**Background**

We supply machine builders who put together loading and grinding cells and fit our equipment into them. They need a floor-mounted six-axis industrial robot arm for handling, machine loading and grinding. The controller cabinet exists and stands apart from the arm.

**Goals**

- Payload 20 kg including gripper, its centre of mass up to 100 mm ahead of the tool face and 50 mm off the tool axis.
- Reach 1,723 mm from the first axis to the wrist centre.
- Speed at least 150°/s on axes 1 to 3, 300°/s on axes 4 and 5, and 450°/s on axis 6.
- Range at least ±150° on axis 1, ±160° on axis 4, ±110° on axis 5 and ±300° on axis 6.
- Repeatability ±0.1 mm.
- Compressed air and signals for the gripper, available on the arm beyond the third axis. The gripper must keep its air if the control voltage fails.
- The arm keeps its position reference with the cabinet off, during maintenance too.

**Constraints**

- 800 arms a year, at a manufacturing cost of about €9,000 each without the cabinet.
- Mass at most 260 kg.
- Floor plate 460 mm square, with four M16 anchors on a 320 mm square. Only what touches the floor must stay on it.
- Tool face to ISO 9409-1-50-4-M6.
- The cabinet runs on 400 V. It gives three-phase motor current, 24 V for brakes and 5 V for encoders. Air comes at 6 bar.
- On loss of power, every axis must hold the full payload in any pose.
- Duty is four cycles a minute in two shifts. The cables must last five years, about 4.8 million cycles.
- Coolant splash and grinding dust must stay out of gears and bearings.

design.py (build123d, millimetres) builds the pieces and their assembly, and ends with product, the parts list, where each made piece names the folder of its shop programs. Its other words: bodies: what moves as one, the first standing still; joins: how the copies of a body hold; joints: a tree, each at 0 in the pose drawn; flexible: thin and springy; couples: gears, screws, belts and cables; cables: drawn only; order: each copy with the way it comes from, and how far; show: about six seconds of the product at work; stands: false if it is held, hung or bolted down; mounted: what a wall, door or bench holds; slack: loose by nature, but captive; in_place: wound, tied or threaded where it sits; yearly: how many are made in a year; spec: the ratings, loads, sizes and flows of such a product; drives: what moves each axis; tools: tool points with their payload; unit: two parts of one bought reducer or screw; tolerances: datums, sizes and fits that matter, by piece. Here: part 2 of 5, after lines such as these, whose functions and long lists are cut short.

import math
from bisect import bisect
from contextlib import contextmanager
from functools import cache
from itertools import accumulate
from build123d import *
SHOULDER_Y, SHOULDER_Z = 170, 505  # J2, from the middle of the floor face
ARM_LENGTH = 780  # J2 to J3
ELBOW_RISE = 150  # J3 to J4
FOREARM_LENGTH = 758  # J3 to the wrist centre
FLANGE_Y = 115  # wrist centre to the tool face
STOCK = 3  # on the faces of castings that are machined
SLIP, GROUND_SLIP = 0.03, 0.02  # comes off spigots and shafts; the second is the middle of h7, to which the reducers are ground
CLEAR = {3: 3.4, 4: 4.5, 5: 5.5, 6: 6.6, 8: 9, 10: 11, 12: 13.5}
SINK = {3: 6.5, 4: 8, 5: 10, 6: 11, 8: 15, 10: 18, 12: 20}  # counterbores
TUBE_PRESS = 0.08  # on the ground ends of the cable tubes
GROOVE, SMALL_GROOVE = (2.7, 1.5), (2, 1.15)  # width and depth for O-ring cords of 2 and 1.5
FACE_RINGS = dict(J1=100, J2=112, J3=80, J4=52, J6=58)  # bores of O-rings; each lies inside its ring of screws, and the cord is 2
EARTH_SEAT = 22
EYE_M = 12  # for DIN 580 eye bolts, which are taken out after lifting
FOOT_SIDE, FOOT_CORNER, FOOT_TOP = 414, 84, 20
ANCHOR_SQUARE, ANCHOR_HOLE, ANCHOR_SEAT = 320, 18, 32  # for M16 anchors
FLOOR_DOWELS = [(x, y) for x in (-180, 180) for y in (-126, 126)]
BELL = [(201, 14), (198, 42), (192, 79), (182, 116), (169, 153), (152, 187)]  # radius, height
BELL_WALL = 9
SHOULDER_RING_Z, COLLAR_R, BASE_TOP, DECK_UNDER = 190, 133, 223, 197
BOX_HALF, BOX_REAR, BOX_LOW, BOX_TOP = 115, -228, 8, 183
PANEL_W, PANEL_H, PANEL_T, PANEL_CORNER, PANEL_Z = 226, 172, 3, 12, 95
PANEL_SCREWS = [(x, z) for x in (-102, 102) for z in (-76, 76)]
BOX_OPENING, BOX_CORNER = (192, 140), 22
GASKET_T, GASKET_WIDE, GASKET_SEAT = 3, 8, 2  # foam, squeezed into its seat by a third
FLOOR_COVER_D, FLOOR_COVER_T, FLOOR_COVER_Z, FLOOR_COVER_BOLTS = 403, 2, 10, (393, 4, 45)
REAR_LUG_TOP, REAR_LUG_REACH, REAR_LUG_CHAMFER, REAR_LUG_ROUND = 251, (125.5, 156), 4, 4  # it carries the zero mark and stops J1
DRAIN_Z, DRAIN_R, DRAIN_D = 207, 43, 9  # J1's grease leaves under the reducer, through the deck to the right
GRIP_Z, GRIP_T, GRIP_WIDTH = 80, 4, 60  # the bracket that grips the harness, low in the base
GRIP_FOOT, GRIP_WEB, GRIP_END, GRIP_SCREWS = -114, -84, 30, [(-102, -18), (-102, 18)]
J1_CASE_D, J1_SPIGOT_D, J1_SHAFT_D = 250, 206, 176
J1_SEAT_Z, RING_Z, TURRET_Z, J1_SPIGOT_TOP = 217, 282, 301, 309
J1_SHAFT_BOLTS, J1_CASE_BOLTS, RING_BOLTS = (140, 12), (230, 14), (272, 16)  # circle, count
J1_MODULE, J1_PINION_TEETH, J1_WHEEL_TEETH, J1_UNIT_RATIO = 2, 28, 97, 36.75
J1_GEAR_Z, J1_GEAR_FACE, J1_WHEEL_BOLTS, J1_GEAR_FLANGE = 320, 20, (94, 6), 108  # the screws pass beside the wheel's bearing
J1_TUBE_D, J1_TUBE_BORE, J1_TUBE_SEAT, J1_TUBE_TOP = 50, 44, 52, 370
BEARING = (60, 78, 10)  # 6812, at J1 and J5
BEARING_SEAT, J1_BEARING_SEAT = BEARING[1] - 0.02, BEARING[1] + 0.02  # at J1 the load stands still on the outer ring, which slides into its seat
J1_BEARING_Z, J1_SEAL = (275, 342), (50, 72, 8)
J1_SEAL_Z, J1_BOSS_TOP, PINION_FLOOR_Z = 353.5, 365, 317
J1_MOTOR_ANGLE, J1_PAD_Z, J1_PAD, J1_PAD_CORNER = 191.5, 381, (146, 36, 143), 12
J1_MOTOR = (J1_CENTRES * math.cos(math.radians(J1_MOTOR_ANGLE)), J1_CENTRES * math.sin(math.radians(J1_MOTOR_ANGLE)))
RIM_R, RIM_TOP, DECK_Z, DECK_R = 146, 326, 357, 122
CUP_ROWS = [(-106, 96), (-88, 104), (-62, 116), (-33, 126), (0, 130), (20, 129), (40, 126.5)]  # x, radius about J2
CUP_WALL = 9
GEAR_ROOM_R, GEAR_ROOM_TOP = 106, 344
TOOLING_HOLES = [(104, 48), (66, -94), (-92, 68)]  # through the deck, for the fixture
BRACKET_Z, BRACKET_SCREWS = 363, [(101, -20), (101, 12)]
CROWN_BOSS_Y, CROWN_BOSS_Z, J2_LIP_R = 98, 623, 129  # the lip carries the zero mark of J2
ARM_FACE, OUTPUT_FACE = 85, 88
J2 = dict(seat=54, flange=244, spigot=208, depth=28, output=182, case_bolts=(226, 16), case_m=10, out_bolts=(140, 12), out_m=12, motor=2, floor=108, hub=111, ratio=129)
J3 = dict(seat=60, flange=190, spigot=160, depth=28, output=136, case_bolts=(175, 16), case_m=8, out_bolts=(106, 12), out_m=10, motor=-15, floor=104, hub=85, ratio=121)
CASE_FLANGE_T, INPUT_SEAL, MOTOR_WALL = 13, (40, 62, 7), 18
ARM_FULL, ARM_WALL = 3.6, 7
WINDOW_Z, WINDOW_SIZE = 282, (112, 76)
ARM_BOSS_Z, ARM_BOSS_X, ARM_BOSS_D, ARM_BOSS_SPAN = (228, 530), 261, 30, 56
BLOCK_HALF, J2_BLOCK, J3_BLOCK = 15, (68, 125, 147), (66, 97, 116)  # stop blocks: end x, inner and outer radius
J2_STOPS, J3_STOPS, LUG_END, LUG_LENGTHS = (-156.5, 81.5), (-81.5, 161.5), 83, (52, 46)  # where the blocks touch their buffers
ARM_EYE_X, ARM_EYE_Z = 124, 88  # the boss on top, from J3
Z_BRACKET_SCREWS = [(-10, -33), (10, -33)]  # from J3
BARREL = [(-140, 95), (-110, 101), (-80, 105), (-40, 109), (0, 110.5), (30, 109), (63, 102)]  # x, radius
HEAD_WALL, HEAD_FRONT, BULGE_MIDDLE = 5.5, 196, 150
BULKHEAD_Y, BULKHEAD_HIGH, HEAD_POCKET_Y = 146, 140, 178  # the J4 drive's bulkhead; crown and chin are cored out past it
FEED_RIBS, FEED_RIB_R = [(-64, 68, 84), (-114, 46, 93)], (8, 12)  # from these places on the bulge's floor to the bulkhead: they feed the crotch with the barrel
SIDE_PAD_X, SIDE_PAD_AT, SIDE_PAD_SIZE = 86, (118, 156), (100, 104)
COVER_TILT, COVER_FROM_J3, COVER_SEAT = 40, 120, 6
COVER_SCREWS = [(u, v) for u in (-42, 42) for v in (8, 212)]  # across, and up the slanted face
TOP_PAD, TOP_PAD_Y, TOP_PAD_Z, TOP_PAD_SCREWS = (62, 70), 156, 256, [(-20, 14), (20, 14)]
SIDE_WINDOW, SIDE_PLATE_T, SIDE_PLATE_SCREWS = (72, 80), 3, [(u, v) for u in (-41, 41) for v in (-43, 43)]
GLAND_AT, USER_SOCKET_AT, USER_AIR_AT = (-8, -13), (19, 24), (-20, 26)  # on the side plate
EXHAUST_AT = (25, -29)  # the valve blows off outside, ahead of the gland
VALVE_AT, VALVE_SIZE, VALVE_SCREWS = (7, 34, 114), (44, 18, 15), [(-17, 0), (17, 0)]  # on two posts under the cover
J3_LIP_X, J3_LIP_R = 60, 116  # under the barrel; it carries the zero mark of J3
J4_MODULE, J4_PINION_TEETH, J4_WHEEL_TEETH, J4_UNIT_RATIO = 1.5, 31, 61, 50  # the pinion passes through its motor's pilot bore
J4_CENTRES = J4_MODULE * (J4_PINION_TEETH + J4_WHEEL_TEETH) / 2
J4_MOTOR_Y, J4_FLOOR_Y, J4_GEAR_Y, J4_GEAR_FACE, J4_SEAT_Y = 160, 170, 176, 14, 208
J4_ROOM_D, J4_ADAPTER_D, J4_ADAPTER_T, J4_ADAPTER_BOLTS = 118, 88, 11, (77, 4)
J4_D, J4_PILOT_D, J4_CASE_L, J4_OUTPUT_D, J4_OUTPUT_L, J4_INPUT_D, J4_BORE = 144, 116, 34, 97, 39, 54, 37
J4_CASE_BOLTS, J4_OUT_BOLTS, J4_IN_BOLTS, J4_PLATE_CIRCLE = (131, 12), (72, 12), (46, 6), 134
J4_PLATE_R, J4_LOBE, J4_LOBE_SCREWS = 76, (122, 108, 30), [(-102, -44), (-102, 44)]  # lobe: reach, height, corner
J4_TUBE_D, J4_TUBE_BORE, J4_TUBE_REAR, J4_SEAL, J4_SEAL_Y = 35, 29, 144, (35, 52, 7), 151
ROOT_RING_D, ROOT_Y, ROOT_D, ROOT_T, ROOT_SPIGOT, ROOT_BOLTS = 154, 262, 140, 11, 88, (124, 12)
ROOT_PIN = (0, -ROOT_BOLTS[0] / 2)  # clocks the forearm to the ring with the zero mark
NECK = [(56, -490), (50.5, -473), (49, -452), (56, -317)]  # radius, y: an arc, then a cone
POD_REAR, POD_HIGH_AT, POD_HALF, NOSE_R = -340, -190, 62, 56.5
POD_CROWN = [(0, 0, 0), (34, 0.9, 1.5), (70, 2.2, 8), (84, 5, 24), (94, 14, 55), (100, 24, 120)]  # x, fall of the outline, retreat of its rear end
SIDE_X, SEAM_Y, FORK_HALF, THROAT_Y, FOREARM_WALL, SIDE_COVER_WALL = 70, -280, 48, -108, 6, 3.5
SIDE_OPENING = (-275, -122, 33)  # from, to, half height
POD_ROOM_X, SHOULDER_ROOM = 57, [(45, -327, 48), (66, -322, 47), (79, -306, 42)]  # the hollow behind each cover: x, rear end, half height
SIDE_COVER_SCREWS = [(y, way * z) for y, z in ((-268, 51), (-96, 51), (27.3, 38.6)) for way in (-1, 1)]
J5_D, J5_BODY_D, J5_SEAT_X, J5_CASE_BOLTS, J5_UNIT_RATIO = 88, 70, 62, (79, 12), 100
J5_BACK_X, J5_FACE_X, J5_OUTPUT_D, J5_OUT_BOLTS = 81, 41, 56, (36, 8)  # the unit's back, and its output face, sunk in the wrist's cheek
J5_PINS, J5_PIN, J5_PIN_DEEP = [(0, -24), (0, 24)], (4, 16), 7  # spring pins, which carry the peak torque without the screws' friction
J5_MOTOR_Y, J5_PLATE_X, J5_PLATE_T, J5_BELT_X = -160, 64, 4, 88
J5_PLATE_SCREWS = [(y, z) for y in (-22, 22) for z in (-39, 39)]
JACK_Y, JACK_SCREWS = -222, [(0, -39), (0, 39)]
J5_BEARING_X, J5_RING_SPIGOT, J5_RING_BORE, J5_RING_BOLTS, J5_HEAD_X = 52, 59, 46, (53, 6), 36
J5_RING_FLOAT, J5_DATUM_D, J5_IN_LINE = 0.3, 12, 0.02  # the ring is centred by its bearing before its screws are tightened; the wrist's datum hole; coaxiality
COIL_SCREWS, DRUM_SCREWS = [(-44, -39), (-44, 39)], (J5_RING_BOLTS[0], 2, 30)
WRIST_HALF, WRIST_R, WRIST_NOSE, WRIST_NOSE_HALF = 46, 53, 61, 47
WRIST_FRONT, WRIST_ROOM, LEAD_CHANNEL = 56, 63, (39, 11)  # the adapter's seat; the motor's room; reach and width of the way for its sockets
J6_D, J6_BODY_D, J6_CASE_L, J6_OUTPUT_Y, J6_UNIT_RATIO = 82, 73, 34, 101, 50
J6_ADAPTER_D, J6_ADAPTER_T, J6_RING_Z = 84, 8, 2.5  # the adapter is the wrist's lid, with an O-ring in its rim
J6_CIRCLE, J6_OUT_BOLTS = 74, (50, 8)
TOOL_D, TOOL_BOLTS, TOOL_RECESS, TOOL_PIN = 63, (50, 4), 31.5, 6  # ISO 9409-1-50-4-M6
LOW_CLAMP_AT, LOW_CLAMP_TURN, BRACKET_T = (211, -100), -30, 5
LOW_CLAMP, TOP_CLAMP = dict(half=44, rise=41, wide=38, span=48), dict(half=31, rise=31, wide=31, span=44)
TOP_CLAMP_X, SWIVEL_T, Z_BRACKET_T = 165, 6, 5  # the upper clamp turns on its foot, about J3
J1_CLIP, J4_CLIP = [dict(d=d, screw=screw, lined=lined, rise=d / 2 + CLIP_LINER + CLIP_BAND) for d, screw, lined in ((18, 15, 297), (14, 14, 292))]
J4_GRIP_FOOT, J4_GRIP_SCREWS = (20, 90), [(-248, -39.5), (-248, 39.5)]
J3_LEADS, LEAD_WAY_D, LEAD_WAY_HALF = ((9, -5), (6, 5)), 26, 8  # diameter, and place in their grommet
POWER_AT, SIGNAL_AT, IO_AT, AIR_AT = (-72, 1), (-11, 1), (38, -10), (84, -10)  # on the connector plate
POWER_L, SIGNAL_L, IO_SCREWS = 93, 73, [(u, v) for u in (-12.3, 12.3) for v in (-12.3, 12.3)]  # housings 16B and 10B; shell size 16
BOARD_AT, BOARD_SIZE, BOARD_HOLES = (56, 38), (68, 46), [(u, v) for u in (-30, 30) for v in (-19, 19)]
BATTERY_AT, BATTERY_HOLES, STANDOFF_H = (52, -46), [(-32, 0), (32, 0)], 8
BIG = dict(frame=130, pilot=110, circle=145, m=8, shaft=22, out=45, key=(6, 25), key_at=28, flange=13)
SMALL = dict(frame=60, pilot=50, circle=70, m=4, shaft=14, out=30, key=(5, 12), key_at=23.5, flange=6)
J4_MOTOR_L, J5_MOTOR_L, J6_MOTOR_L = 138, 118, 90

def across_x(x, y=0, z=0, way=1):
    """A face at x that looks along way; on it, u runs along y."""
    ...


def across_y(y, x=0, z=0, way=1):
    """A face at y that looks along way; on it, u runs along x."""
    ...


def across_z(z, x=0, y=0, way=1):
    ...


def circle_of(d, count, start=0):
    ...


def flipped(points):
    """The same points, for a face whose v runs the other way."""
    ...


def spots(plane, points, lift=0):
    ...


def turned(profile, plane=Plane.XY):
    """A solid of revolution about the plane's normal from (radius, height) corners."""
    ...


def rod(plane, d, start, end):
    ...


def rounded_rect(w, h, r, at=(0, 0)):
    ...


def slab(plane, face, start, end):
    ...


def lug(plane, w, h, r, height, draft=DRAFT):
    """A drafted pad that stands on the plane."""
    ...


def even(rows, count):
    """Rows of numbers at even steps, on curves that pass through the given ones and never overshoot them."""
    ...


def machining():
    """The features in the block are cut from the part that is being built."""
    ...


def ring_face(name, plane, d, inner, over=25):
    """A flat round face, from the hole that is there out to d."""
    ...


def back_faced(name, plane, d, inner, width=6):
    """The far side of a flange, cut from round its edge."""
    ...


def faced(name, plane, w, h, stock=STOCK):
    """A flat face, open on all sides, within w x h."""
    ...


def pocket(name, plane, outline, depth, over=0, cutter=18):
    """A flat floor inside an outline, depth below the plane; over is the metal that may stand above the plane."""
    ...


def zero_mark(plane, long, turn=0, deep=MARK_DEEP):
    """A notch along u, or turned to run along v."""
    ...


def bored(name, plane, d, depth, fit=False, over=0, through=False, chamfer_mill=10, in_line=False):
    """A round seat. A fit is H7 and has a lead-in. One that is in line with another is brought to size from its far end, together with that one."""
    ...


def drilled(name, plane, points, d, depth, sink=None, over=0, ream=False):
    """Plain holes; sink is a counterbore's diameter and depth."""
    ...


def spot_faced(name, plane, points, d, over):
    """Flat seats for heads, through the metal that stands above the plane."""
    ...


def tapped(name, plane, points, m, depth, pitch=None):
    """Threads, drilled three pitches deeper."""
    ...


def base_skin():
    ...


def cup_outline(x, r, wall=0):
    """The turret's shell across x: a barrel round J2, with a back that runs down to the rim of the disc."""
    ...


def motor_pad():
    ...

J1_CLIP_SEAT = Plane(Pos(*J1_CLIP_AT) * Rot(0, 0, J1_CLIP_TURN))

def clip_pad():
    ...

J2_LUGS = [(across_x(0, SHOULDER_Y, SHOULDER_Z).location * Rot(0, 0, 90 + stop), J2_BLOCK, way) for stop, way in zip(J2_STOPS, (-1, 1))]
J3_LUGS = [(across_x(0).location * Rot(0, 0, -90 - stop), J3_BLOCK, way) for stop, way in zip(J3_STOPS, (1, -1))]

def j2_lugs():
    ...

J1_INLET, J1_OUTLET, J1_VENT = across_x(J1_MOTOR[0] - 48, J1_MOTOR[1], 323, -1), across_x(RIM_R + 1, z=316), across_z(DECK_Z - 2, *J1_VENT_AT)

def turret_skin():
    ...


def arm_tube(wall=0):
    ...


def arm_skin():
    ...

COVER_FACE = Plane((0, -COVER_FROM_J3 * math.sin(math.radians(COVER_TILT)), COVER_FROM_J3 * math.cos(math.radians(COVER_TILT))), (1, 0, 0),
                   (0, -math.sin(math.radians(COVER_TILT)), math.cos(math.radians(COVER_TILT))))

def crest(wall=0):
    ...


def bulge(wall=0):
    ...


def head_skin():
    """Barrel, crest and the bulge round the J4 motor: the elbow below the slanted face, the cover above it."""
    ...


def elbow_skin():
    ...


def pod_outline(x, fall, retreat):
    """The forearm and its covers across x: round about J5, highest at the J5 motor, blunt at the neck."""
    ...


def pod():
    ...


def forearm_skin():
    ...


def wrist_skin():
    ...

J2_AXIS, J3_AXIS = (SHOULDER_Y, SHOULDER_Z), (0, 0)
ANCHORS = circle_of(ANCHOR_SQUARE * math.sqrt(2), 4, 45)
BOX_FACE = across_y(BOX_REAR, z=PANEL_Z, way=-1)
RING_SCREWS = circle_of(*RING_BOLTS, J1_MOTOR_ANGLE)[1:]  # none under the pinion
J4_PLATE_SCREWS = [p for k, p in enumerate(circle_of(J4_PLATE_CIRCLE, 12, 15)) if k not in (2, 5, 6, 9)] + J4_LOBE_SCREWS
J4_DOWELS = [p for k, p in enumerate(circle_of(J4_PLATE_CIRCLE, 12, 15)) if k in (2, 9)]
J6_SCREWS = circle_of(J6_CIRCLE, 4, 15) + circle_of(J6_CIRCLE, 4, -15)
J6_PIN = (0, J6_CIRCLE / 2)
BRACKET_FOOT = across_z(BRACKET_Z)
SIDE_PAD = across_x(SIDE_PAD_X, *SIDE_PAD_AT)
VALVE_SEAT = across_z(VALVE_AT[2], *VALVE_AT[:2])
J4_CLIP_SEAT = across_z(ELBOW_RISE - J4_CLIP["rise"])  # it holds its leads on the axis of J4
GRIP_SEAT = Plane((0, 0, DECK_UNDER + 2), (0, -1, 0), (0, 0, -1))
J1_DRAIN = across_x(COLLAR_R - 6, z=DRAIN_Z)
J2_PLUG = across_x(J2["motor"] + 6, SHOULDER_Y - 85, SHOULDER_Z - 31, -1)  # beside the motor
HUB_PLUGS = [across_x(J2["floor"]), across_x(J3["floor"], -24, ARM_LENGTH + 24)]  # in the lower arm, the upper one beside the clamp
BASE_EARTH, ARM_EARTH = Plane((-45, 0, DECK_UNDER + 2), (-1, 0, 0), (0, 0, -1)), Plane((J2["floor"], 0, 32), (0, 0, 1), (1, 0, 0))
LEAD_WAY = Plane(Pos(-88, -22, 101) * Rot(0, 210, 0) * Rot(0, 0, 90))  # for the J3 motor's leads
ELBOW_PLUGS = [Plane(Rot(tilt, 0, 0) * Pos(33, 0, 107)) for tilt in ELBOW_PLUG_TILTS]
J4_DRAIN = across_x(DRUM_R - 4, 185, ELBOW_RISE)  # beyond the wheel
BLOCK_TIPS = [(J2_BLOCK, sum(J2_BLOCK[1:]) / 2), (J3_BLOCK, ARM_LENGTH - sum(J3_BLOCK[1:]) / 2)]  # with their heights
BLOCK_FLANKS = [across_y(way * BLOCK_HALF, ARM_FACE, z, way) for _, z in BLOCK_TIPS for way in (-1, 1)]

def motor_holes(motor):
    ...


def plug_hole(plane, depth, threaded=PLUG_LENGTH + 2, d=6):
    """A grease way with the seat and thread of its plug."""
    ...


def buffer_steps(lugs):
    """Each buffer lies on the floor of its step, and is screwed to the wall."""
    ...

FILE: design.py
def earth_point(plane):
    """A bare seat and a thread for an earth lead alone."""
    spot_faced("earth", plane, [(0, 0)], EARTH_SEAT, 3)
    tapped("earth", plane, [(0, 0)], 5, 8.5)


def round_opening(grow):
    """The opening of the base's box, larger by grow on all sides."""
    return rounded_rect(BOX_OPENING[0] + 2 * grow, BOX_OPENING[1] + 2 * grow, BOX_CORNER + grow)


def joint_room(j, y, z, grease):
    """Cored room behind the motor wall of J2 or J3, for the reducer."""
    wall, inner = j["motor"] + MOTOR_WALL, j["seat"] - j["depth"]
    room = turned([(0, j["motor"] - 10), (21, j["motor"] - 10), (21, wall + 1), (33, wall + 1), (34, wall), (grease - 4, wall), (grease, wall + 4), (grease, inner - 1), (j["spigot"] / 2 - STOCK, inner + 3),
                   (j["spigot"] / 2 - STOCK, j["seat"] + 10), (0, j["seat"] + 10)], across_x(0, y, z))
    boss = turned([(0, -1), (12, -1), (8, 4), (0, 4)])  # behind each motor screw
    return room - [boss.moved(p) for p in spots(across_x(wall, y, z), motor_holes(BIG))]


def motor_boss(j, y, z):
    return turned([(0, j["motor"] - STOCK), (81, j["motor"] - STOCK), (85, j["motor"] + 6), (0, j["motor"] + 6)], across_x(0, y, z))


def joint_seats(j, y, z, side):
    """Both seats of J2 or J3: the reducer on the right, the motor on the left, the input seal between."""
    right, left = across_x(j["seat"], y, z), across_x(j["motor"], y, z, -1)
    wall = across_x(j["motor"] + MOTOR_WALL, y, z)
    ring_face("reducer face", right, side, j["spigot"] - 2 * STOCK, LUG_END + 1 - j["seat"])
    bored("reducer seat", right, j["spigot"], j["depth"] + 1, fit=True)
    bored("seal face", wall, INPUT_SEAL[1] + 8, 1, over=1)
    bored("input seal", wall.offset(-1), INPUT_SEAL[1], INPUT_SEAL[2], fit=True)
    tapped("reducer screws", right, circle_of(*j["case_bolts"], 11.25), j["case_m"], 20)
    bored("motor pilot", left, BIG["pilot"], 6, fit=True)
    ring_face("motor face", left, 170, BIG["pilot"])
    tapped("motor screws", left, motor_holes(BIG), BIG["m"], 14)


@cache
def base_room():
    inside = [(r - BELL_WALL - 1, z) for r, z in BELL[:-1]]
    with BuildPart() as room:
        with BuildSketch(Plane.XZ):
            with BuildLine():
                Spline((inside[0][0], -10), *inside[1:], (146, 178))
                Polyline((146, 178), (126, 183), (116, DECK_UNDER), (22, DECK_UNDER), (22, BASE_TOP + 10), (0, BASE_TOP + 10), (0, -10), (inside[0][0], -10))
            make_face()
        revolve(axis=Axis.Z)
        add(slab(BOX_FACE, rounded_rect(2 * (BOX_HALF - BELL_WALL), BOX_TOP - BOX_LOW - 2 * BELL_WALL, 14), -125, -14))
        add(slab(BOX_FACE, round_opening(0), -20, 10))
        for angle in (45, 135, 225, 315):  # a rib from each anchor to the deck
            rib = Face(Wire.make_polygon([(205, 8), (184, 8), (108, 186), (108, 205), (205, 205)]))
            add(slab(Plane(Rot(0, 0, angle) * Plane.XZ.location), rib, -4.5, 4.5), mode=Mode.SUBTRACT)
    return room.part


def make_base():
    floor, top = across_z(0, way=-1), across_z(BASE_TOP)
    with BuildPart() as base:
        add(base_skin())
        add(base_room(), mode=Mode.SUBTRACT)
        with machining():
            faced("feet", floor, FOOT_SIDE, FOOT_SIDE)
            bored("floor cover", floor, FLOOR_COVER_D + 1, FLOOR_COVER_Z)
            tapped("floor cover", floor.offset(-FLOOR_COVER_Z), circle_of(*FLOOR_COVER_BOLTS), 4, 7.5)
            earth_point(BASE_EARTH)
            pocket("bracket foot", GRIP_SEAT, rounded_rect(GRIP_WEB - GRIP_FOOT + 8, GRIP_WIDTH + 14, 10, ((GRIP_WEB + GRIP_FOOT) / 2 + 1, 0)), 0, over=14)
            tapped("bracket screws", GRIP_SEAT, GRIP_SCREWS, 5, 10)
            drilled("reducer screws", across_z(DECK_UNDER + 2, way=-1), circle_of(*J1_SHAFT_BOLTS, 15), CLEAR[12], 20, sink=(SINK[12] + 2, 0), over=3)
            drilled("floor dowels", floor, FLOOR_DOWELS, 8, FOOT_TOP + 1, ream=True)
            drilled("anchors", floor, ANCHORS, ANCHOR_HOLE, FOOT_TOP + 1)
            bored("reducer seat", top, J1_SHAFT_D, BASE_TOP - J1_SEAT_Z, fit=True)
            ring_face("collar", top, 2 * COLLAR_R - 14, J1_SHAFT_D)
            bored("cable tube", across_z(J1_SEAT_Z), J1_TUBE_SEAT, J1_SEAT_Z - DECK_UNDER + 1, fit=True, through=True)
            spot_faced("anchors", across_z(FOOT_TOP - 2), ANCHORS, ANCHOR_SEAT, 3)
            drilled("grease drain", across_z(J1_SEAT_Z), [(DRAIN_R, 0)], DRAIN_D - 1, J1_SEAT_Z - DRAIN_Z)
            plug_hole(J1_DRAIN, J1_DRAIN.origin.X - DRAIN_R, d=DRAIN_D)
            faced("connector face", BOX_FACE, 2 * BOX_HALF + 12, BOX_TOP - BOX_LOW + 8)
            pocket("gasket seat", BOX_FACE, round_opening(GASKET_WIDE + 1), GASKET_SEAT)
            tapped("connector plate", BOX_FACE, PANEL_SCREWS, 4, 10)
            zero_mark(across_y(1.5 - REAR_LUG_REACH[1], z=REAR_LUG_TOP - 3, way=-1), 14, 90, 2.5)
    return base.part


@cache
def turret_room():
    x0, x1 = CUP_ROWS[0][0], J2["motor"] + 4
    with BuildPart() as room:
        add(Solid.make_loft([cup_outline(x, r, CUP_WALL) for x, r in CUP_ROWS]))
        split(bisect_by=across_x(x1), keep=Keep.BOTTOM)
        with BuildSketch(across_x(-8)):  # the harness leaves through here, behind the reducer
            Polygon((-112, DECK_Z - 8), (110, DECK_Z - 8), (44, 445), (28, 516), align=None)
            fillet(vertices().group_by(Axis.Y)[-1], 8)
        extrude(amount=70)
        split(bisect_by=across_z(DECK_Z + 1), keep=Keep.TOP)
        add([motor_boss(J2, *J2_AXIS), turned([(0, 340), (50, 340), (46, J1_BOSS_TOP), (0, J1_BOSS_TOP)]), motor_pad(), clip_pad()], mode=Mode.SUBTRACT)
        add([j2_lugs()[1], rod(across_z(CROWN_BOSS_Z, y=CROWN_BOSS_Y), 28, -34, 0)], mode=Mode.SUBTRACT)
        add(joint_room(J2, *J2_AXIS, J2["spigot"] / 2 - 2))
        r = J1_SPIGOT_D / 2 - STOCK
        add(turned([(0, TURRET_Z - 10), (r, TURRET_Z - 10), (r, 310), (GEAR_ROOM_R, 312), (GEAR_ROOM_R, GEAR_ROOM_TOP - 2), (GEAR_ROOM_R - 4, GEAR_ROOM_TOP + 1), (27, GEAR_ROOM_TOP + 1), (27, 375), (0, 375)]))
        add(rod(across_z(0, *J1_MOTOR), 68, PINION_FLOOR_Z, J1_PAD_Z + 10))
    return room.part


def make_turret():
    under, pad = across_z(TURRET_Z, way=-1), across_z(J1_PAD_Z, *J1_MOTOR)
    with BuildPart() as turret:
        add(turret_skin())
        add(turret_room(), mode=Mode.SUBTRACT)
        with machining():
            faced("ring face", under, 2 * RIM_R + 14, 2 * RIM_R + 14)
            bored("reducer spigot", under, J1_SPIGOT_D, 12, fit=True, through=True)
            shoulder = J1_BEARING_Z[1] + BEARING[2] + 0.4
            bored("wheel bearing", across_z(GEAR_ROOM_TOP, way=-1), J1_BEARING_SEAT, shoulder - GEAR_ROOM_TOP, fit=True)
            bored("tube seal", across_z(shoulder, way=-1), J1_SEAL[1], J1_SEAL_Z + J1_SEAL[2] - shoulder, fit=True, chamfer_mill=6)
            tapped("ring screws", under, flipped(RING_SCREWS), 8, 19)
            drilled("tooling holes", under, flipped(TOOLING_HOLES), CLEAR[6], DECK_Z - TURRET_Z + 2)
            joint_seats(J2, *J2_AXIS, 248)
            buffer_steps(J2_LUGS)
            bored("motor O-ring", pad, BIG["pilot"] + 2 * GROOVE[0], GROOVE[1])
            bored("motor pilot", pad.offset(-GROOVE[1]), BIG["pilot"], 6 - GROOVE[1], fit=True)
            pocket("motor face", pad, rounded_rect(166, 172, 26, (-7, 0)), 0, over=7, cutter=50)
            tapped("motor screws", pad, motor_holes(BIG), BIG["m"], 14)
            pocket("bracket foot", across_x(84, -4, BRACKET_Z + 12), rounded_rect(84, 24, 10), 0, over=34)
            tapped("bracket screws", BRACKET_FOOT, BRACKET_SCREWS, 6, 11)
            tapped("clip screw", J1_CLIP_SEAT, [(J1_CLIP["screw"], 0)], 5, 8)
            plug_hole(J1_OUTLET, 45)
            plug_hole(J1_VENT, 13, threaded=12.5)
            plug_hole(J1_INLET, 14, threaded=16)
            plug_hole(J2_PLUG, 14, threaded=15)
            eye = across_z(CROWN_BOSS_Z, y=CROWN_BOSS_Y)
            spot_faced("lifting eye", eye, [(0, 0)], 32, 2)
            tapped("lifting eye", eye, [(0, 0)], EYE_M, 22)
            zero_mark(across_y(-RIM_R - 4, z=TURRET_Z + 3, way=-1), 14, 90, 2)
            zero_mark(across_z(SHOULDER_Z + J2_LIP_R, J2["seat"] - 2, SHOULDER_Y), 16)
    return turret.part


@cache
def arm_room():
    with BuildPart() as room:
        add(arm_tube(ARM_WALL))
        for j, z, way in ((J2, 0, -1), (J3, ARM_LENGTH, 1)):  # the hubs are cups, open to the outside
            r, floor = j["hub"] - 9, j["floor"] + 2
            add(turned([(0, floor), (r - 6, floor), (r - 2, floor + 2), (r, floor + 7), (r, 225 if z else 262), (0, 225 if z else 262)], Plane((0, 0, z), (0, 0, way), (1, 0, 0))))
        add(slab(across_x(0, z=100), rounded_rect(132, 104, 40), 205, 275))  # blunts the lip of the lower opening
        with BuildSketch(across_x(140, z=WINDOW_Z)):
            SlotOverall(*WINDOW_SIZE, rotation=90)
        extrude(amount=55)
        for z in ARM_BOSS_Z:
            add(slab(across_x(0, z=z), rounded_rect(110, ARM_BOSS_D - 8, 8), ARM_BOSS_X - 19, 270), mode=Mode.SUBTRACT)
    return room.part


def make_lower_arm():
    with BuildPart() as arm:
        add(arm_skin())
        add(arm_room(), mode=Mode.SUBTRACT)
        with machining():
            for j, z in ((J2, 0), (J3, ARM_LENGTH)):
                face = across_x(ARM_FACE, z=z, way=-1)
                ring_face("hub face", face, 2 * j["hub"] + 6, 0)
                bored("output seat", face, j["output"], OUTPUT_FACE - ARM_FACE, fit=True)
                drilled("output screws", across_x(j["floor"], z=z), circle_of(*j["out_bolts"], 15), CLEAR[j["out_m"]], j["floor"] - ARM_FACE, sink=(SINK[j["out_m"]], 0), over=3)
            for plane in HUB_PLUGS:
                plug_hole(plane, plane.origin.X - ARM_FACE)
            earth_point(ARM_EARTH)
            bored("grease way", across_x(OUTPUT_FACE, z=ARM_LENGTH, way=-1), FACE_RINGS["J3"] - 4, 2)
            for (end, inner, outer), z in BLOCK_TIPS:
                tip = across_x(end, z=z, way=-1)
                pocket("stop block", tip, rounded_rect(2 * BLOCK_HALF + 22, outer - inner + 10, 10), 0, over=STOCK)
                zero_mark(tip, outer - inner + 4, 90)
            for flank in BLOCK_FLANKS:
                pocket("striking face", flank, rounded_rect(36, 40, 10, (-18, 0)), 0, over=STOCK + 1)
            pocket("eye seat", across_x(ARM_EYE_X + 17, z=ARM_LENGTH + ARM_EYE_Z + 22, way=-1), rounded_rect(60, 44, 10), 0, over=34)
            tapped("lifting eye", across_z(ARM_LENGTH + ARM_EYE_Z, ARM_EYE_X), [(0, 0)], EYE_M, 17)
            foot = across_x(J3["floor"], z=ARM_LENGTH)
            pocket("bracket foot", foot, rounded_rect(68, 34, 10, (0, -27)), 0, over=3)
            tapped("bracket screws", foot, Z_BRACKET_SCREWS, 5, 8.5)
            for z in ARM_BOSS_Z:
                boss = across_x(ARM_BOSS_X, z=z)
                faced("hose pad", boss, ARM_BOSS_SPAN + ARM_BOSS_D + 4, ARM_BOSS_D + 4)
                tapped("hose pad", boss, [(-ARM_BOSS_SPAN / 2, 0), (ARM_BOSS_SPAN / 2, 0)], 8, 11)
    return arm.part


@cache
def head_room():
    with BuildPart() as room:
        add([crest(HEAD_WALL), bulge(HEAD_WALL)])
        add([rod(Plane(p), 17, -22, 60) for p in spots(COVER_FACE, COVER_SCREWS)], mode=Mode.SUBTRACT)
    return room.part

@cache
def elbow_room():
    j4, motor = across_y(0, z=ELBOW_RISE), across_y(0, -J4_CENTRES, ELBOW_RISE)
    lead_boss = rod(LEAD_WAY, LEAD_WAY_D + 11, -LEAD_WAY_HALF, 17) - rod(across_x(0), 178, -150, 0)
    with BuildPart() as head:
        add(head_room())
        add(slab(SIDE_PAD, rounded_rect(*SIDE_WINDOW, 10), -70, -12) & slab(j4, rounded_rect(400, 400, 0), 0, 200))
        split(bisect_by=across_y(HEAD_POCKET_Y), keep=Keep.BOTTOM)
        add(lug(across_y(HEAD_FRONT, z=ELBOW_RISE, way=-1), 320, BULKHEAD_HIGH, 5, HEAD_FRONT - BULKHEAD_Y), mode=Mode.SUBTRACT)
        add([lug(across_z(TOP_PAD_Z, u, TOP_PAD_Y + v + 4, -1), 16, 24, 7, 18, 8) for u, v in TOP_PAD_SCREWS], mode=Mode.SUBTRACT)
        add([Solid.make_cone(*FEED_RIB_R, BULKHEAD_Y + 2 - y, across_y(y, x, z)) for x, y, z in FEED_RIBS], mode=Mode.SUBTRACT)
        add([turned([(0, -150), (92, -150), (104, -80), (109, 0), (103, 60), (0, 60)], across_x(0)), lug(across_z(J4_CLIP_SEAT.origin.Z + 2, 6, way=-1), 30, 14, 5, 40, -3)], mode=Mode.SUBTRACT)
        add([turned([(0, -20), (8, -20), (6, 2), (0, 2)], Plane(p)) for p in spots(VALVE_SEAT, VALVE_SCREWS)], mode=Mode.SUBTRACT)
    with BuildPart() as room:
        add(head.part)
        add(slab(SIDE_PAD, rounded_rect(*SIDE_WINDOW, 10), -26, 10))
        add(turned([(0, -150), (86, -150), *[(r - 7.5, x) for x, r in BARREL[1:4]], (102.5, J3["motor"] + 4), (0, J3["motor"] + 4)], across_x(0)))
        add(motor_boss(J3, *J3_AXIS), mode=Mode.SUBTRACT)
        add(joint_room(J3, *J3_AXIS, 98))
        add(lead_boss, mode=Mode.SUBTRACT)
        add([rod(LEAD_WAY, LEAD_WAY_D, -16, 18), rod(LEAD_WAY, LEAD_WAY_D + 6, -22, -LEAD_WAY_HALF)])
        add(slab(motor, rounded_rect(SMALL["frame"] + 4, SMALL["frame"] + 4, 10), 125, J4_FLOOR_Y))
        add([rod(motor, J4_ADAPTER_D - 5, J4_MOTOR_Y + 2.5, HEAD_FRONT + 10), rod(j4, J4_ROOM_D - 5, J4_FLOOR_Y + 2.5, HEAD_FRONT + 10), rod(j4, 42, 135, HEAD_FRONT)])
    return room.part


@cache
def elbow_body():
    """The skin below the cover."""
    with BuildPart() as lower:
        add(elbow_skin())
        split(bisect_by=COVER_FACE.offset(STOCK), keep=Keep.BOTTOM)
    return lower.part


def make_elbow():
    front, motor = across_y(HEAD_FRONT, z=ELBOW_RISE), across_y(HEAD_FRONT, -J4_CENTRES, ELBOW_RISE)
    with BuildPart() as elbow:
        add(elbow_body())
        add(elbow_room(), mode=Mode.SUBTRACT)
        with machining():
            faced("front", Plane(front.location * Pos(-28, -5)), 230, 215)
            bored("gear room", front, J4_ROOM_D, HEAD_FRONT - J4_FLOOR_Y)
            bored("adapter seat", motor, J4_ADAPTER_D, HEAD_FRONT - J4_MOTOR_Y, fit=True)
            bored("tube seal", front.offset(J4_FLOOR_Y - HEAD_FRONT), J4_SEAL[1], J4_FLOOR_Y - J4_SEAL_Y, fit=True)
            tapped("adapter screws", motor.offset(J4_MOTOR_Y - HEAD_FRONT), circle_of(*J4_ADAPTER_BOLTS), 4, 7.8)
            tapped("front plate", front, J4_PLATE_SCREWS, 5, 11)
            drilled("plate dowels", front, J4_DOWELS, 6, 9, ream=True)
            joint_seats(J3, *J3_AXIS, 196)
            buffer_steps(J3_LUGS)
            faced("side pad", SIDE_PAD, SIDE_PAD_SIZE[0] + 10, SIDE_PAD_SIZE[1] + 10)
            tapped("side plate", SIDE_PAD, SIDE_PLATE_SCREWS, 4, 8.5)
            faced("cover face", Plane(COVER_FACE.location * Pos(-25, 110)), 240, 310)
            tapped("cover screws", COVER_FACE, COVER_SCREWS, 4, 11.5)
            top = across_z(TOP_PAD_Z, y=TOP_PAD_Y)
            faced("top pad", top, TOP_PAD[0] + 6, TOP_PAD[1] + 6)
            tapped("top pad", top, TOP_PAD_SCREWS, 6, 10)
            spot_faced("valve posts", VALVE_SEAT, VALVE_SCREWS, 15, 2)
            tapped("post screws", VALVE_SEAT, VALVE_SCREWS, 3, 7)
            pocket("clip post", J4_CLIP_SEAT, rounded_rect(40, 26, 10, (6, 0)), 0, over=2)
            tapped("post screws", J4_CLIP_SEAT, [(J4_CLIP["screw"], 0)], 5, 10)
            for plane in (*ELBOW_PLUGS, J4_DRAIN):
                plug_hole(plane, 18)
            bored("zero lip", across_x(J3_LIP_X + STOCK, z=-J3_LIP_R), 48, STOCK)
            zero_mark(across_z(-J3_LIP_R, J3_LIP_X - 2, way=-1), 14, deep=4)
    return elbow.part


@cache
def elbow_cover_blank():
    """In the frame of the slanted face."""
    with BuildPart() as cover:
        add(head_skin().moved(COVER_FACE.location.inverse()))
        split(bisect_by=Plane.XY.offset(-2), keep=Keep.TOP)
    return cover.part


def make_elbow_cover():
    with BuildPart() as cover:
        add(elbow_cover_blank())
        add(head_room().moved(COVER_FACE.location.inverse()), mode=Mode.SUBTRACT)
        with machining():
            faced("joint face", across_z(0, -40, 110, -1), 215, 310, 2)
            drilled("screws", across_z(COVER_SEAT), COVER_SCREWS, CLEAR[4], COVER_SEAT + 1, sink=(SINK[4] + 1, 0), over=32)
    return cover.part


@cache
def forearm_room():
    root, along = ROOT_Y - FOREARM_LENGTH, Plane((0, 0, 0), (0, 0, 1), (0, 1, 0))
    start, end, half = SIDE_OPENING
    with BuildPart() as room:
        add(turned([(0, root - 12), (ROOT_SPIGOT / 2 - STOCK, root - 12), (ROOT_SPIGOT / 2 - STOCK, -482), *[(r - FOREARM_WALL, y) for r, y in NECK[2:]], (0, NECK[-1][1])], along))
        rear, front, out = POD_REAR + 13, THROAT_Y - FOREARM_WALL - 1, SIDE_X + 12
        with BuildPart() as box:
            add(slab(across_x(0), rounded_rect(front - rear, 2 * (POD_HALF - FOREARM_WALL - 3), 20, ((front + rear) / 2, 0)), -POD_ROOM_X, POD_ROOM_X))
            fillet(box.edges().group_by(Axis.X)[0] + box.edges().group_by(Axis.X)[-1], 10)
        add(slab(across_x(0), rounded_rect(end - start, 2 * half, 12, ((start + end) / 2, 0)), -out, out))
        for way in (-1, 1):  # the shoulders behind the covers
            for x, y, high in SHOULDER_ROOM:
                with BuildSketch(across_x(way * x, (y + SEAM_Y - 4) / 2)):
                    RectangleRounded(SEAM_Y - 4 - y, 2 * high, 0.48 * (SEAM_Y - 4 - y))
            loft(ruled=True)
        add(rod(across_x(0), J5_BODY_D - 2 * STOCK, -out, out))
        add([slab(across_x(0, way=way), rounded_rect(54, 80, 12, (-79, 0)), FORK_HALF + 8, out) for way in (-1, 1)])
        add(slab(Plane.XY, rounded_rect(2 * FORK_HALF, 220, 10, (0, THROAT_Y + 110)), -70, 70))
    return room.part


def make_forearm():
    root, left, right = across_y(ROOT_Y - FOREARM_LENGTH, way=-1), across_x(-SIDE_X, way=-1), across_x(SIDE_X)
    with BuildPart() as forearm:
        add(forearm_skin())
        add(forearm_room(), mode=Mode.SUBTRACT)
        with machining():
            faced("root face", root, ROOT_D + 4, ROOT_D + 4, STOCK + 3)
            bored("root spigot", root, ROOT_SPIGOT, 6, fit=True)
            back_faced("screw seat", root.offset(-ROOT_T), ROOT_D, ROOT_BOLTS[0] - SINK[5])
            drilled("root screws", root, circle_of(*ROOT_BOLTS, 15), CLEAR[5], ROOT_T + 1)
            drilled("root pin", root, flipped([ROOT_PIN]), 6, ROOT_T + 1, ream=True)
            for side in (left, right):
                pocket("cover face", side, rounded_rect(380, 160, 10, (SEAM_Y + 190, 0)), 0, over=26)
                tapped("cover screws", side, SIDE_COVER_SCREWS, 3, 7)
            bored("reducer flange", left, J5_D + 0.5, SIDE_X - J5_SEAT_X)
            bored("reducer seat", left.offset(J5_SEAT_X - SIDE_X), J5_BODY_D, J5_SEAT_X - FORK_HALF + 1, fit=True, through=True, in_line=True)
            tapped("reducer screws", left.offset(J5_SEAT_X - SIDE_X), circle_of(*J5_CASE_BOLTS, 15), 3, 9)
            pocket("motor slide", left, rounded_rect(118, 93, 10, (J5_MOTOR_Y - 17, 0)), SIDE_X - J5_PLATE_X)
            slide = left.offset(J5_PLATE_X - SIDE_X)
            tapped("slide screws", slide, [(J5_MOTOR_Y + y, z) for y, z in J5_PLATE_SCREWS] + [(JACK_Y + y, z) for y, z in JACK_SCREWS], 4, 10)
            tapped("coil and bracket screws", right, COIL_SCREWS + J4_GRIP_SCREWS, 4, 7.5)
            bored("bearing seat", right, BEARING_SEAT, SIDE_X - J5_BEARING_X + 0.4, fit=True)
            bored("bearing shoulder", right.offset(J5_BEARING_X - SIDE_X), BEARING[1] - 5, J5_BEARING_X - FORK_HALF + 1, through=True)
            zero_mark(across_z(NOSE_R - 1.5, -FORK_HALF - 6), 16)
    return forearm.part


@cache
def side_cover_blank():
    """The right one, lying on its joint face; turned over, it is the left."""
    flat = across_x(SIDE_X).location.inverse()
    with BuildPart() as cover:
        add(pod().moved(flat))
        split(bisect_by=Plane.XY.offset(-2), keep=Keep.TOP)
        split(bisect_by=Plane((SEAM_Y + 1, 0, 0), z_dir=(1, 0, -0.03)), keep=Keep.TOP)
    return cover.part


@cache
def side_cover_room():
    wall, last = SIDE_COVER_WALL, POD_CROWN[-1][0]
    rows = [(x - wall * (x / last) ** 6, fall + wall, retreat) for x, fall, retreat in even(POD_CROWN, 13)[3:]]
    with BuildPart() as room:
        add(Solid.make_loft([pod_outline(*row) for row in rows]).moved(across_x(SIDE_X).location.inverse()))
        split(bisect_by=Plane((SEAM_Y + 1.5 + wall, 0, 0), z_dir=(1, 0, -0.05)), keep=Keep.TOP)
        add([lug(Plane(Plane((u, v, 30), (max(u, 0), v, 0), (0, 0, -1)).location * Pos(4, 0)), 19, 11, 5, 50) for u, v in SIDE_COVER_SCREWS], mode=Mode.SUBTRACT)
    return room.part


def make_side_cover():
    with BuildPart() as cover:
        add(side_cover_blank())
        add(side_cover_room(), mode=Mode.SUBTRACT)
        with machining():
            faced("joint face", across_z(0, -116, 0, -1), 356, 130, 2)
            drilled("screws", across_z(4), SIDE_COVER_SCREWS, CLEAR[3], 5, sink=(SINK[3], 0), over=24)
    return cover.part


@cache
def wrist_room():
    with BuildPart() as room:
        with BuildPart() as box:
            add(slab(across_y(0), rounded_rect(WRIST_ROOM, WRIST_ROOM, 0), WRIST_FRONT - J6_MOTOR_L - 3, WRIST_FRONT + 20))
            fillet(box.edges().filter_by(Axis.Y), 9)
            fillet(box.faces().sort_by(Axis.Y)[0].edges(), 3)
        add(rod(across_x(0), J5_RING_BORE - 5, 0, WRIST_HALF + 10))
    return room.part


def make_wrist():
    left, right, front, output = across_x(-WRIST_HALF, way=-1), across_x(WRIST_HALF), across_y(WRIST_FRONT), across_x(-J5_FACE_X, way=-1)
    with BuildPart() as wrist:
        add(wrist_skin())
        add(wrist_room(), mode=Mode.SUBTRACT)
        with machining():
            for side in (left, right):
                faced("side", Plane(side.location * Pos(5, 0)), 124, 112, 2)
            bored("output seat", left, J5_OUTPUT_D, WRIST_HALF - J5_FACE_X, fit=True)
            bored("ring seat", right, J5_RING_SPIGOT, 2, fit=True)
            bored("cable way", right.offset(-2), J5_RING_BORE + 0.5, WRIST_HALF - WRIST_ROOM / 2, through=True)
            drilled("datum hole", across_x(-WRIST_ROOM / 2), [(0, 0)], J5_DATUM_D, WRIST_HALF + STOCK - WRIST_ROOM / 2, ream=True)
            tapped("ring screws", right.offset(-2), circle_of(*J5_RING_BOLTS), 3, 7.5)
            drilled("output screws", output, circle_of(*J5_OUT_BOLTS, 22.5), CLEAR[5], 10)
            drilled("output pins", output, J5_PINS, J5_PIN[0], J5_PIN_DEEP)
            spot_faced("output screws", across_x(-J5_HEAD_X), circle_of(*J5_OUT_BOLTS, 22.5), SINK[5], 5.5)
            faced("nose", across_y(WRIST_NOSE), 2 * WRIST_HALF + 8, 2 * WRIST_NOSE_HALF + 8)
            bored("adapter seat", across_y(WRIST_NOSE), J6_ADAPTER_D, WRIST_NOSE - WRIST_FRONT, fit=True)
            reach, wide = LEAD_CHANNEL
            pocket("lead channel", front, rounded_rect(18, wide, 5.4, (reach - 9, 0)), WRIST_FRONT - J5_RING_BORE / 2 + 2, cutter=10)
            tapped("reducer screws", front, J6_SCREWS, 4, 10)
            drilled("pin", front, [J6_PIN], 3, 5, ream=True)
            zero_mark(across_z(WRIST_R - 1, 8 - WRIST_HALF), 18)
    return wrist.part


# ================================================================ Turned pieces: outside and bore as (diameter, z) corners, z rising

def tip_d(module, teeth):
    return module * (teeth + 2)


MOTOR_SEAT = [(SMALL["pilot"] + 2 * SMALL_GROOVE[0], 0), (SMALL["pilot"] + 2 * SMALL_GROOVE[0], SMALL_GROOVE[1]), (SMALL["pilot"], SMALL_GROOVE[1])]  # with the room of its O-ring
J4_TUBE_L = ROOT_Y + 4 - J4_TUBE_REAR
TURNED = {
    "J1 wheel": dict(outside=[(tip_d(J1_MODULE, J1_WHEEL_TEETH), 0), (tip_d(J1_MODULE, J1_WHEEL_TEETH), J1_GEAR_FACE), (66, J1_GEAR_FACE), (66, 22), (BEARING[0] + 0.01, 22), (BEARING[0] + 0.01, 32)],
                     bore=[(66, 0), (66, 4.5), (53, 4.5), (53, 32)]),
    "J1 pinion": dict(outside=[(tip_d(J1_MODULE, J1_PINION_TEETH), 0), (tip_d(J1_MODULE, J1_PINION_TEETH), 22), (40, 22), (40, 53)], bore=[(32, 0), (32, 16), (BIG["shaft"], 16), (BIG["shaft"], 53)]),
    "J1 cable tube": dict(outside=[(J1_TUBE_SEAT + TUBE_PRESS, 0), (J1_TUBE_SEAT + TUBE_PRESS, 18), (55, 18), (55, 22), (J1_TUBE_D, 22), (J1_TUBE_D, J1_TUBE_TOP - J1_SEAT_Z + 18)],
                          bore=[(J1_TUBE_BORE, 0), (J1_TUBE_BORE, J1_TUBE_TOP - J1_SEAT_Z + 18)], cone=-1),
    "J4 wheel": dict(outside=[(tip_d(J4_MODULE, J4_WHEEL_TEETH), 0), (tip_d(J4_MODULE, J4_WHEEL_TEETH), J4_GEAR_FACE), (62, J4_GEAR_FACE), (62, 18)], bore=[(J4_BORE, 0), (J4_BORE, 14), (J4_INPUT_D, 14), (J4_INPUT_D, 18)]),
    "J4 pinion": dict(outside=[(26, -8), (26, 0), (tip_d(J4_MODULE, J4_PINION_TEETH), 0), (tip_d(J4_MODULE, J4_PINION_TEETH), J4_GEAR_FACE)], bore=[(SMALL["shaft"], -8), (SMALL["shaft"], J4_GEAR_FACE)]),
    "J4 motor adapter": dict(outside=[(J4_ADAPTER_D - SLIP, 0), (J4_ADAPTER_D - SLIP, J4_ADAPTER_T)], bore=[*MOTOR_SEAT, (SMALL["pilot"], J4_ADAPTER_T)]),
    "J4 cable tube": dict(outside=[(J4_TUBE_D, 0), (J4_TUBE_D, J4_TUBE_L - 19), (J4_TUBE_D + 1 + TUBE_PRESS, J4_TUBE_L - 19), (J4_TUBE_D + 1 + TUBE_PRESS, J4_TUBE_L - 3), (40, J4_TUBE_L - 3), (40, J4_TUBE_L)],
                          bore=[(J4_TUBE_BORE, 0), (J4_TUBE_BORE, J4_TUBE_L)], cone=0),
    "Root ring": dict(outside=[(ROOT_RING_D, -18), (ROOT_RING_D, 0), (ROOT_SPIGOT - SLIP, 0), (ROOT_SPIGOT - SLIP, 4)], bore=[(J4_OUTPUT_D, -18), (J4_OUTPUT_D, -15), (J4_TUBE_D + 1, -15), (J4_TUBE_D + 1, 1), (44, 1), (44, 4)]),
    "J5 hollow ring": dict(outside=[(J5_RING_SPIGOT - J5_RING_FLOAT, 0), (J5_RING_SPIGOT - J5_RING_FLOAT, 7), (BEARING[0] + 0.01, 7), (BEARING[0] + 0.01, 18), (65, 18), (65, 24)], bore=[(J5_RING_BORE, 0), (J5_RING_BORE, 24)]),
    "J6 adapter": dict(outside=[(J6_ADAPTER_D - SLIP, 0), (J6_ADAPTER_D - SLIP, J6_ADAPTER_T)], bore=[*MOTOR_SEAT, (SMALL["pilot"], 3.3), (32, 3.3), (32, 6), (56, 6), (56, J6_ADAPTER_T)],
                       groove=(J6_ADAPTER_D - 2 * SMALL_GROOVE[1], J6_RING_Z - SMALL_GROOVE[0] / 2, J6_RING_Z + SMALL_GROOVE[0] / 2)),
    "Tool flange": dict(outside=[(24 - SLIP, -3), (24 - SLIP, 0), (TOOL_D, 0), (TOOL_D, FLANGE_Y - J6_OUTPUT_Y)], bore=[(12, -3), (12, 8), (TOOL_RECESS, 8), (TOOL_RECESS, FLANGE_Y - J6_OUTPUT_Y)]),
}
EDGE_BREAK = 0.5
SEAL_CONE = (1.8, 5)  # DIN 3760, on the end of a shaft that goes through a seal: off the radius, and long
# The gears are hobbed last, in steel tempered to 30 HRC, and keep the hob's grade: their flanks see 350 MPa rated and 600 at peak
BACKLASH = 0.04  # comes off each gear's teeth
GEARS = {"J1 wheel": (J1_MODULE, J1_WHEEL_TEETH, J1_GEAR_FACE), "J1 pinion": (J1_MODULE, J1_PINION_TEETH, 22),
         "J4 wheel": (J4_MODULE, J4_WHEEL_TEETH, J4_GEAR_FACE), "J4 pinion": (J4_MODULE, J4_PINION_TEETH, J4_GEAR_FACE)}
KEYWAY = {"J1 pinion": (BIG["key"][0], BIG["shaft"] / 2 + 2.8), "J4 pinion": (SMALL["key"][0], SMALL["shaft"] / 2 + 2.3)}  # DIN 6885: width, floor from the axis
J4_SET_SCREW = across_y(13, z=-4)


def lathe_line(name, side):
    """The outside or the bore as (radius, z) corners, with each sharp edge broken."""
    points = [(d / 2, z) for d, z in TURNED[name][side]]
    way, line = (1 if side == "outside" else -1), []
    for k, (r, z) in enumerate(points):
        lower = k % 2 == 0
        other = k - 1 if lower else k + 1
        step = way * (r - points[other][0]) if 0 <= other < len(points) else math.inf
        off, long = SEAL_CONE if side == "outside" and TURNED[name].get("cone") in (k, k - len(points)) else (EDGE_BREAK, EDGE_BREAK)
        if step < 2 * EDGE_BREAK:
            line.append((r, z))
        else:
            line += [(r - way * off, z), (r, z + long)] if lower else [(r, z - long), (r - way * off, z)]
    return line


def lathe_blank(name):
    with BuildPart() as blank:
        with BuildSketch(Plane.XZ):
            Polygon(*lathe_line(name, "outside"), *lathe_line(name, "bore")[::-1], align=None)
            if "groove" in TURNED[name]:
                d, start, end = TURNED[name]["groove"]
                Polygon((d / 2, start), (d, start), (d, end), (d / 2, end), align=None, mode=Mode.SUBTRACT)
        revolve(axis=Axis.Z)
    return blank.part


def tooth_gaps(name):
    """The gaps between involute teeth of 20 degrees; a tooth stands on +x."""
    module, teeth, face = GEARS[name]
    pitch, pressure = module * teeth / 2, math.radians(20)
    base, root, tip = pitch * math.cos(pressure), pitch - 1.25 * module, pitch + module + 0.3
    involute = lambda a: math.tan(a) - a
    half = lambda r: math.pi / (2 * teeth) + BACKLASH / (2 * pitch) - involute(pressure) + involute(math.acos(min(base / r, 1)))
    corner = (0.3 if teeth < 80 else 0.18) * module
    radii = [root + corner + (tip - root - corner) * k / 2 for k in range(3)]
    flanks = [[Vector(r * math.cos(half(r)), way * r * math.sin(half(r)), 0) for r in radii] for way in (-1, 1)]
    floor = [Vector(root, way * (root * half(radii[0]) - corner), 0) for way in (-1, 1)]
    edges = [Edge.make_three_point_arc(*flank) for flank in flanks] + [Edge.make_line(flanks[0][2], flanks[1][2]), *Wire.make_polygon([flanks[0][0], *floor, flanks[1][0]], close=False).edges()]
    gap = Solid.extrude(Face(Wire(edges)).moved(Pos(0, 0, -1)), (0, 0, face + 2))
    return [gap.moved(Rot(0, 0, 360 * (k + 0.5) / teeth)) for k in range(teeth)]


def keyway(width, floor, start, end):
    return slab(Plane.XY, rounded_rect(floor, width, 0, (floor / 2, 0)), start, end)


def make_j1_wheel():
    with BuildPart() as wheel:
        add(lathe_blank("J1 wheel"))
        add(tooth_gaps("J1 wheel"), mode=Mode.SUBTRACT)
        with machining():
            drilled("flange screws", across_z(J1_GEAR_FACE), circle_of(*J1_WHEEL_BOLTS), CLEAR[6], J1_GEAR_FACE + 1, sink=(SINK[6], 6.5))
    return wheel.part


def make_j1_pinion():
    with BuildPart() as pinion:
        add(lathe_blank("J1 pinion"))
        add([*tooth_gaps("J1 pinion"), keyway(*KEYWAY["J1 pinion"], 15, 54)], mode=Mode.SUBTRACT)
    return pinion.part


def make_j4_wheel():
    with BuildPart() as wheel:
        add(lathe_blank("J4 wheel"))
        add(tooth_gaps("J4 wheel"), mode=Mode.SUBTRACT)
        with machining():
            drilled("input screws", across_z(0, way=-1), circle_of(*J4_IN_BOLTS), CLEAR[4], J4_GEAR_FACE + 0.2)
    return wheel.part


def make_j4_pinion():
    with BuildPart() as pinion:
        add(lathe_blank("J4 pinion"))
        add([*tooth_gaps("J4 pinion"), keyway(*KEYWAY["J4 pinion"], -9, 15)], mode=Mode.SUBTRACT)
        with machining():
            tapped("set screw", J4_SET_SCREW, [(0, 0)], 4, 8)
    return pinion.part


def make_j1_cable_tube():
    return lathe_blank("J1 cable tube")


def make_j4_cable_tube():
    return lathe_blank("J4 cable tube")


def make_j4_motor_adapter():
    with BuildPart() as adapter:
        add(lathe_blank("J4 motor adapter"))
        with machining():
            tapped("motor screws", across_z(0, way=-1), motor_holes(SMALL), 4, 7.2)
            drilled("adapter screws", across_z(J4_ADAPTER_T), circle_of(*J4_ADAPTER_BOLTS), CLEAR[4], J4_ADAPTER_T + 1, sink=(SINK[4], J4_ADAPTER_T - 5.5))
    return adapter.part


def make_root_ring():
    with BuildPart() as ring:
        add(lathe_blank("Root ring"))
        with machining():
            drilled("output screws", across_z(4), circle_of(*J4_OUT_BOLTS), CLEAR[5], 20, sink=(SINK[5], 10))
            tapped("forearm screws", across_z(0), circle_of(*ROOT_BOLTS, 15), 5, 11)
            drilled("pin", across_z(0), [ROOT_PIN], 6, 8, ream=True)
            zero_mark(across_x(-ROOT_RING_D / 2, z=-9, way=-1), 22, 90)
    return ring.part


def make_j5_hollow_ring():
    with BuildPart() as ring:
        add(lathe_blank("J5 hollow ring"))
        with machining():
            drilled("screws", across_z(24), circle_of(*J5_RING_BOLTS), CLEAR[3], 25)
            tapped("drum screws", across_z(24), circle_of(*DRUM_SCREWS), 3, 7.5)
    return ring.part


def make_j6_adapter():
    top = across_z(J6_ADAPTER_T)
    with BuildPart() as adapter:
        add(lathe_blank("J6 adapter"))
        with machining():
            tapped("motor screws", top, motor_holes(SMALL), 4, J6_ADAPTER_T + 1.5)
            drilled("reducer screws", top, J6_SCREWS, CLEAR[4], J6_ADAPTER_T + 1)
            drilled("pin", top, [J6_PIN], 3, J6_ADAPTER_T + 1, ream=True)
    return adapter.part


def make_tool_flange():
    """The face is ISO 9409-1-50-4-M6."""
    face = across_z(FLANGE_Y - J6_OUTPUT_Y)
    with BuildPart() as flange:
        add(lathe_blank("Tool flange"))
        with machining():
            tapped("tool screws", face, circle_of(*TOOL_BOLTS, 45), 6, 16)
            drilled("tool pin", face, [(0, -TOOL_BOLTS[0] / 2)], TOOL_PIN, 8, ream=True)
            drilled("output screws", face, circle_of(*J6_OUT_BOLTS, 22.5), CLEAR[4], 15, sink=(SINK[4], 4.5))
            zero_mark(across_y(-TOOL_D / 2, z=face.origin.Z / 2, way=-1), 18, 90, 1)  # in line with the pin
    return flange.part


# ================================================================ Plates and brackets

J4_PLATE_T, J4_PLUG_AT = J4_SEAT_Y - HEAD_FRONT, (-101, -15)
LOW_CLAMP_PLACE = Pos(*LOW_CLAMP_AT, BRACKET_Z + BRACKET_T) * Rot(0, 0, LOW_CLAMP_TURN)
LOW_CLAMP_SCREWS = [tuple((LOW_CLAMP_PLACE * Pos(way * LOW_CLAMP["span"] / 2, 0)).position)[:2] for way in (-1, 1)]
AIR_THREAD = 14
STANDOFFS = [(at[0] + u, at[1] + v) for at, holes in ((BOARD_AT, BOARD_HOLES), (BATTERY_AT, BATTERY_HOLES)) for u, v in holes]
SOCKET_SCREWS = [(at[0] + u, at[1] + v * (length + 10) / 2) for at, length in ((POWER_AT, POWER_L), (SIGNAL_AT, SIGNAL_L)) for u in (-16, 16) for v in (-1, 1)]
USER_SOCKET_SCREWS = [(USER_SOCKET_AT[0] + u, USER_SOCKET_AT[1] + v) for u in (-9, 9) for v in (-9, 9)]
GLAND_THREAD, BEND_R = 40, {4: 4, 5: 6.5}  # inside, by thickness
SLIDE_FRONT, SLIDE_REAR, SLIDE_HALF, JACK_HEIGHT, JACK_TAB, JACK_TAB_WIDE = 32, -44, 45, 13, 19, 24  # the J5 motor's plate, about the motor
Z_WEB, Z_FOOT, Z_TOP, Z_WIDTH, Z_HIGH = -17, -41, 16, 58, TOP_CLAMP_X - SWIVEL_T - J3["floor"]  # the upper harness bracket, from J3
SWIVEL_SCREWS = [(way * TOP_CLAMP["span"] / 2, 0) for way in (-1, 1)]
GRIP_HIGH = GRIP_SEAT.origin.Z - GRIP_Z


def holes(points, d):
    with Locations(*points):
        Circle(d / 2, mode=Mode.SUBTRACT)


def plate(outline, thickness):
    with BuildPart() as blank:
        extrude(outline, amount=thickness, dir=(0, 0, 1))
    return blank.part


def connector_plate_outline():
    with BuildSketch() as outline:
        RectangleRounded(PANEL_W, PANEL_H, PANEL_CORNER)
        holes(PANEL_SCREWS + SOCKET_SCREWS, CLEAR[4])
        holes([IO_AT], 24)
        holes([AIR_AT], AIR_THREAD + 0.5)
        for at, length in ((POWER_AT, POWER_L), (SIGNAL_AT, SIGNAL_L)):
            with Locations(at):
                RectangleRounded(35, length - 8, 2, mode=Mode.SUBTRACT)
    return outline.face()


def make_connector_plate():
    face = across_z(PANEL_T)
    with BuildPart() as panel:
        add(plate(connector_plate_outline(), PANEL_T))
        with machining():
            tapped("socket screws", face, [(IO_AT[0] + u, IO_AT[1] + v) for u, v in IO_SCREWS], 3, PANEL_T + 1)
    return panel.part


def make_connector_gasket():
    """As it is cut, before the plate squeezes it."""
    with BuildSketch() as outline:
        add(round_opening(GASKET_WIDE + 0.5))
        add(round_opening(0.5), mode=Mode.SUBTRACT)
    return plate(outline.face(), GASKET_T)


def floor_cover_outline():
    with BuildSketch() as outline:
        Circle(FLOOR_COVER_D / 2)
        holes(circle_of(*FLOOR_COVER_BOLTS), CLEAR[4])
    return outline.face()


def make_floor_cover():
    return plate(floor_cover_outline(), FLOOR_COVER_T)


def side_plate_outline():
    with BuildSketch() as outline:
        RectangleRounded(SIDE_PAD_SIZE[0] - 3, SIDE_PAD_SIZE[1] - 3, 10)
        holes(SIDE_PLATE_SCREWS, CLEAR[4])
        holes([GLAND_AT], GLAND_THREAD + 0.5)
        holes([USER_SOCKET_AT], 17)
        holes([USER_AIR_AT, EXHAUST_AT], AIR_THREAD + 0.5)
    return outline.face()

def make_side_plate():
    face = across_z(SIDE_PLATE_T)
    with BuildPart() as side:
        add(plate(side_plate_outline(), SIDE_PLATE_T))
        with machining():
            tapped("socket screws", face, USER_SOCKET_SCREWS, 3, SIDE_PLATE_T + 1)
    return side.part


def j4_front_plate_outline(bore=J4_PILOT_D - 4):
    reach, height, corner = J4_LOBE
    with BuildSketch() as outline:
        Circle(J4_PLATE_R)
        with Locations((-reach / 2, 0)):
            RectangleRounded(reach, height, corner)
        fillet([v for v in outline.vertices() if -60 < v.X < -40], 20)
        holes([(0, 0)], bore)
    return outline.face()
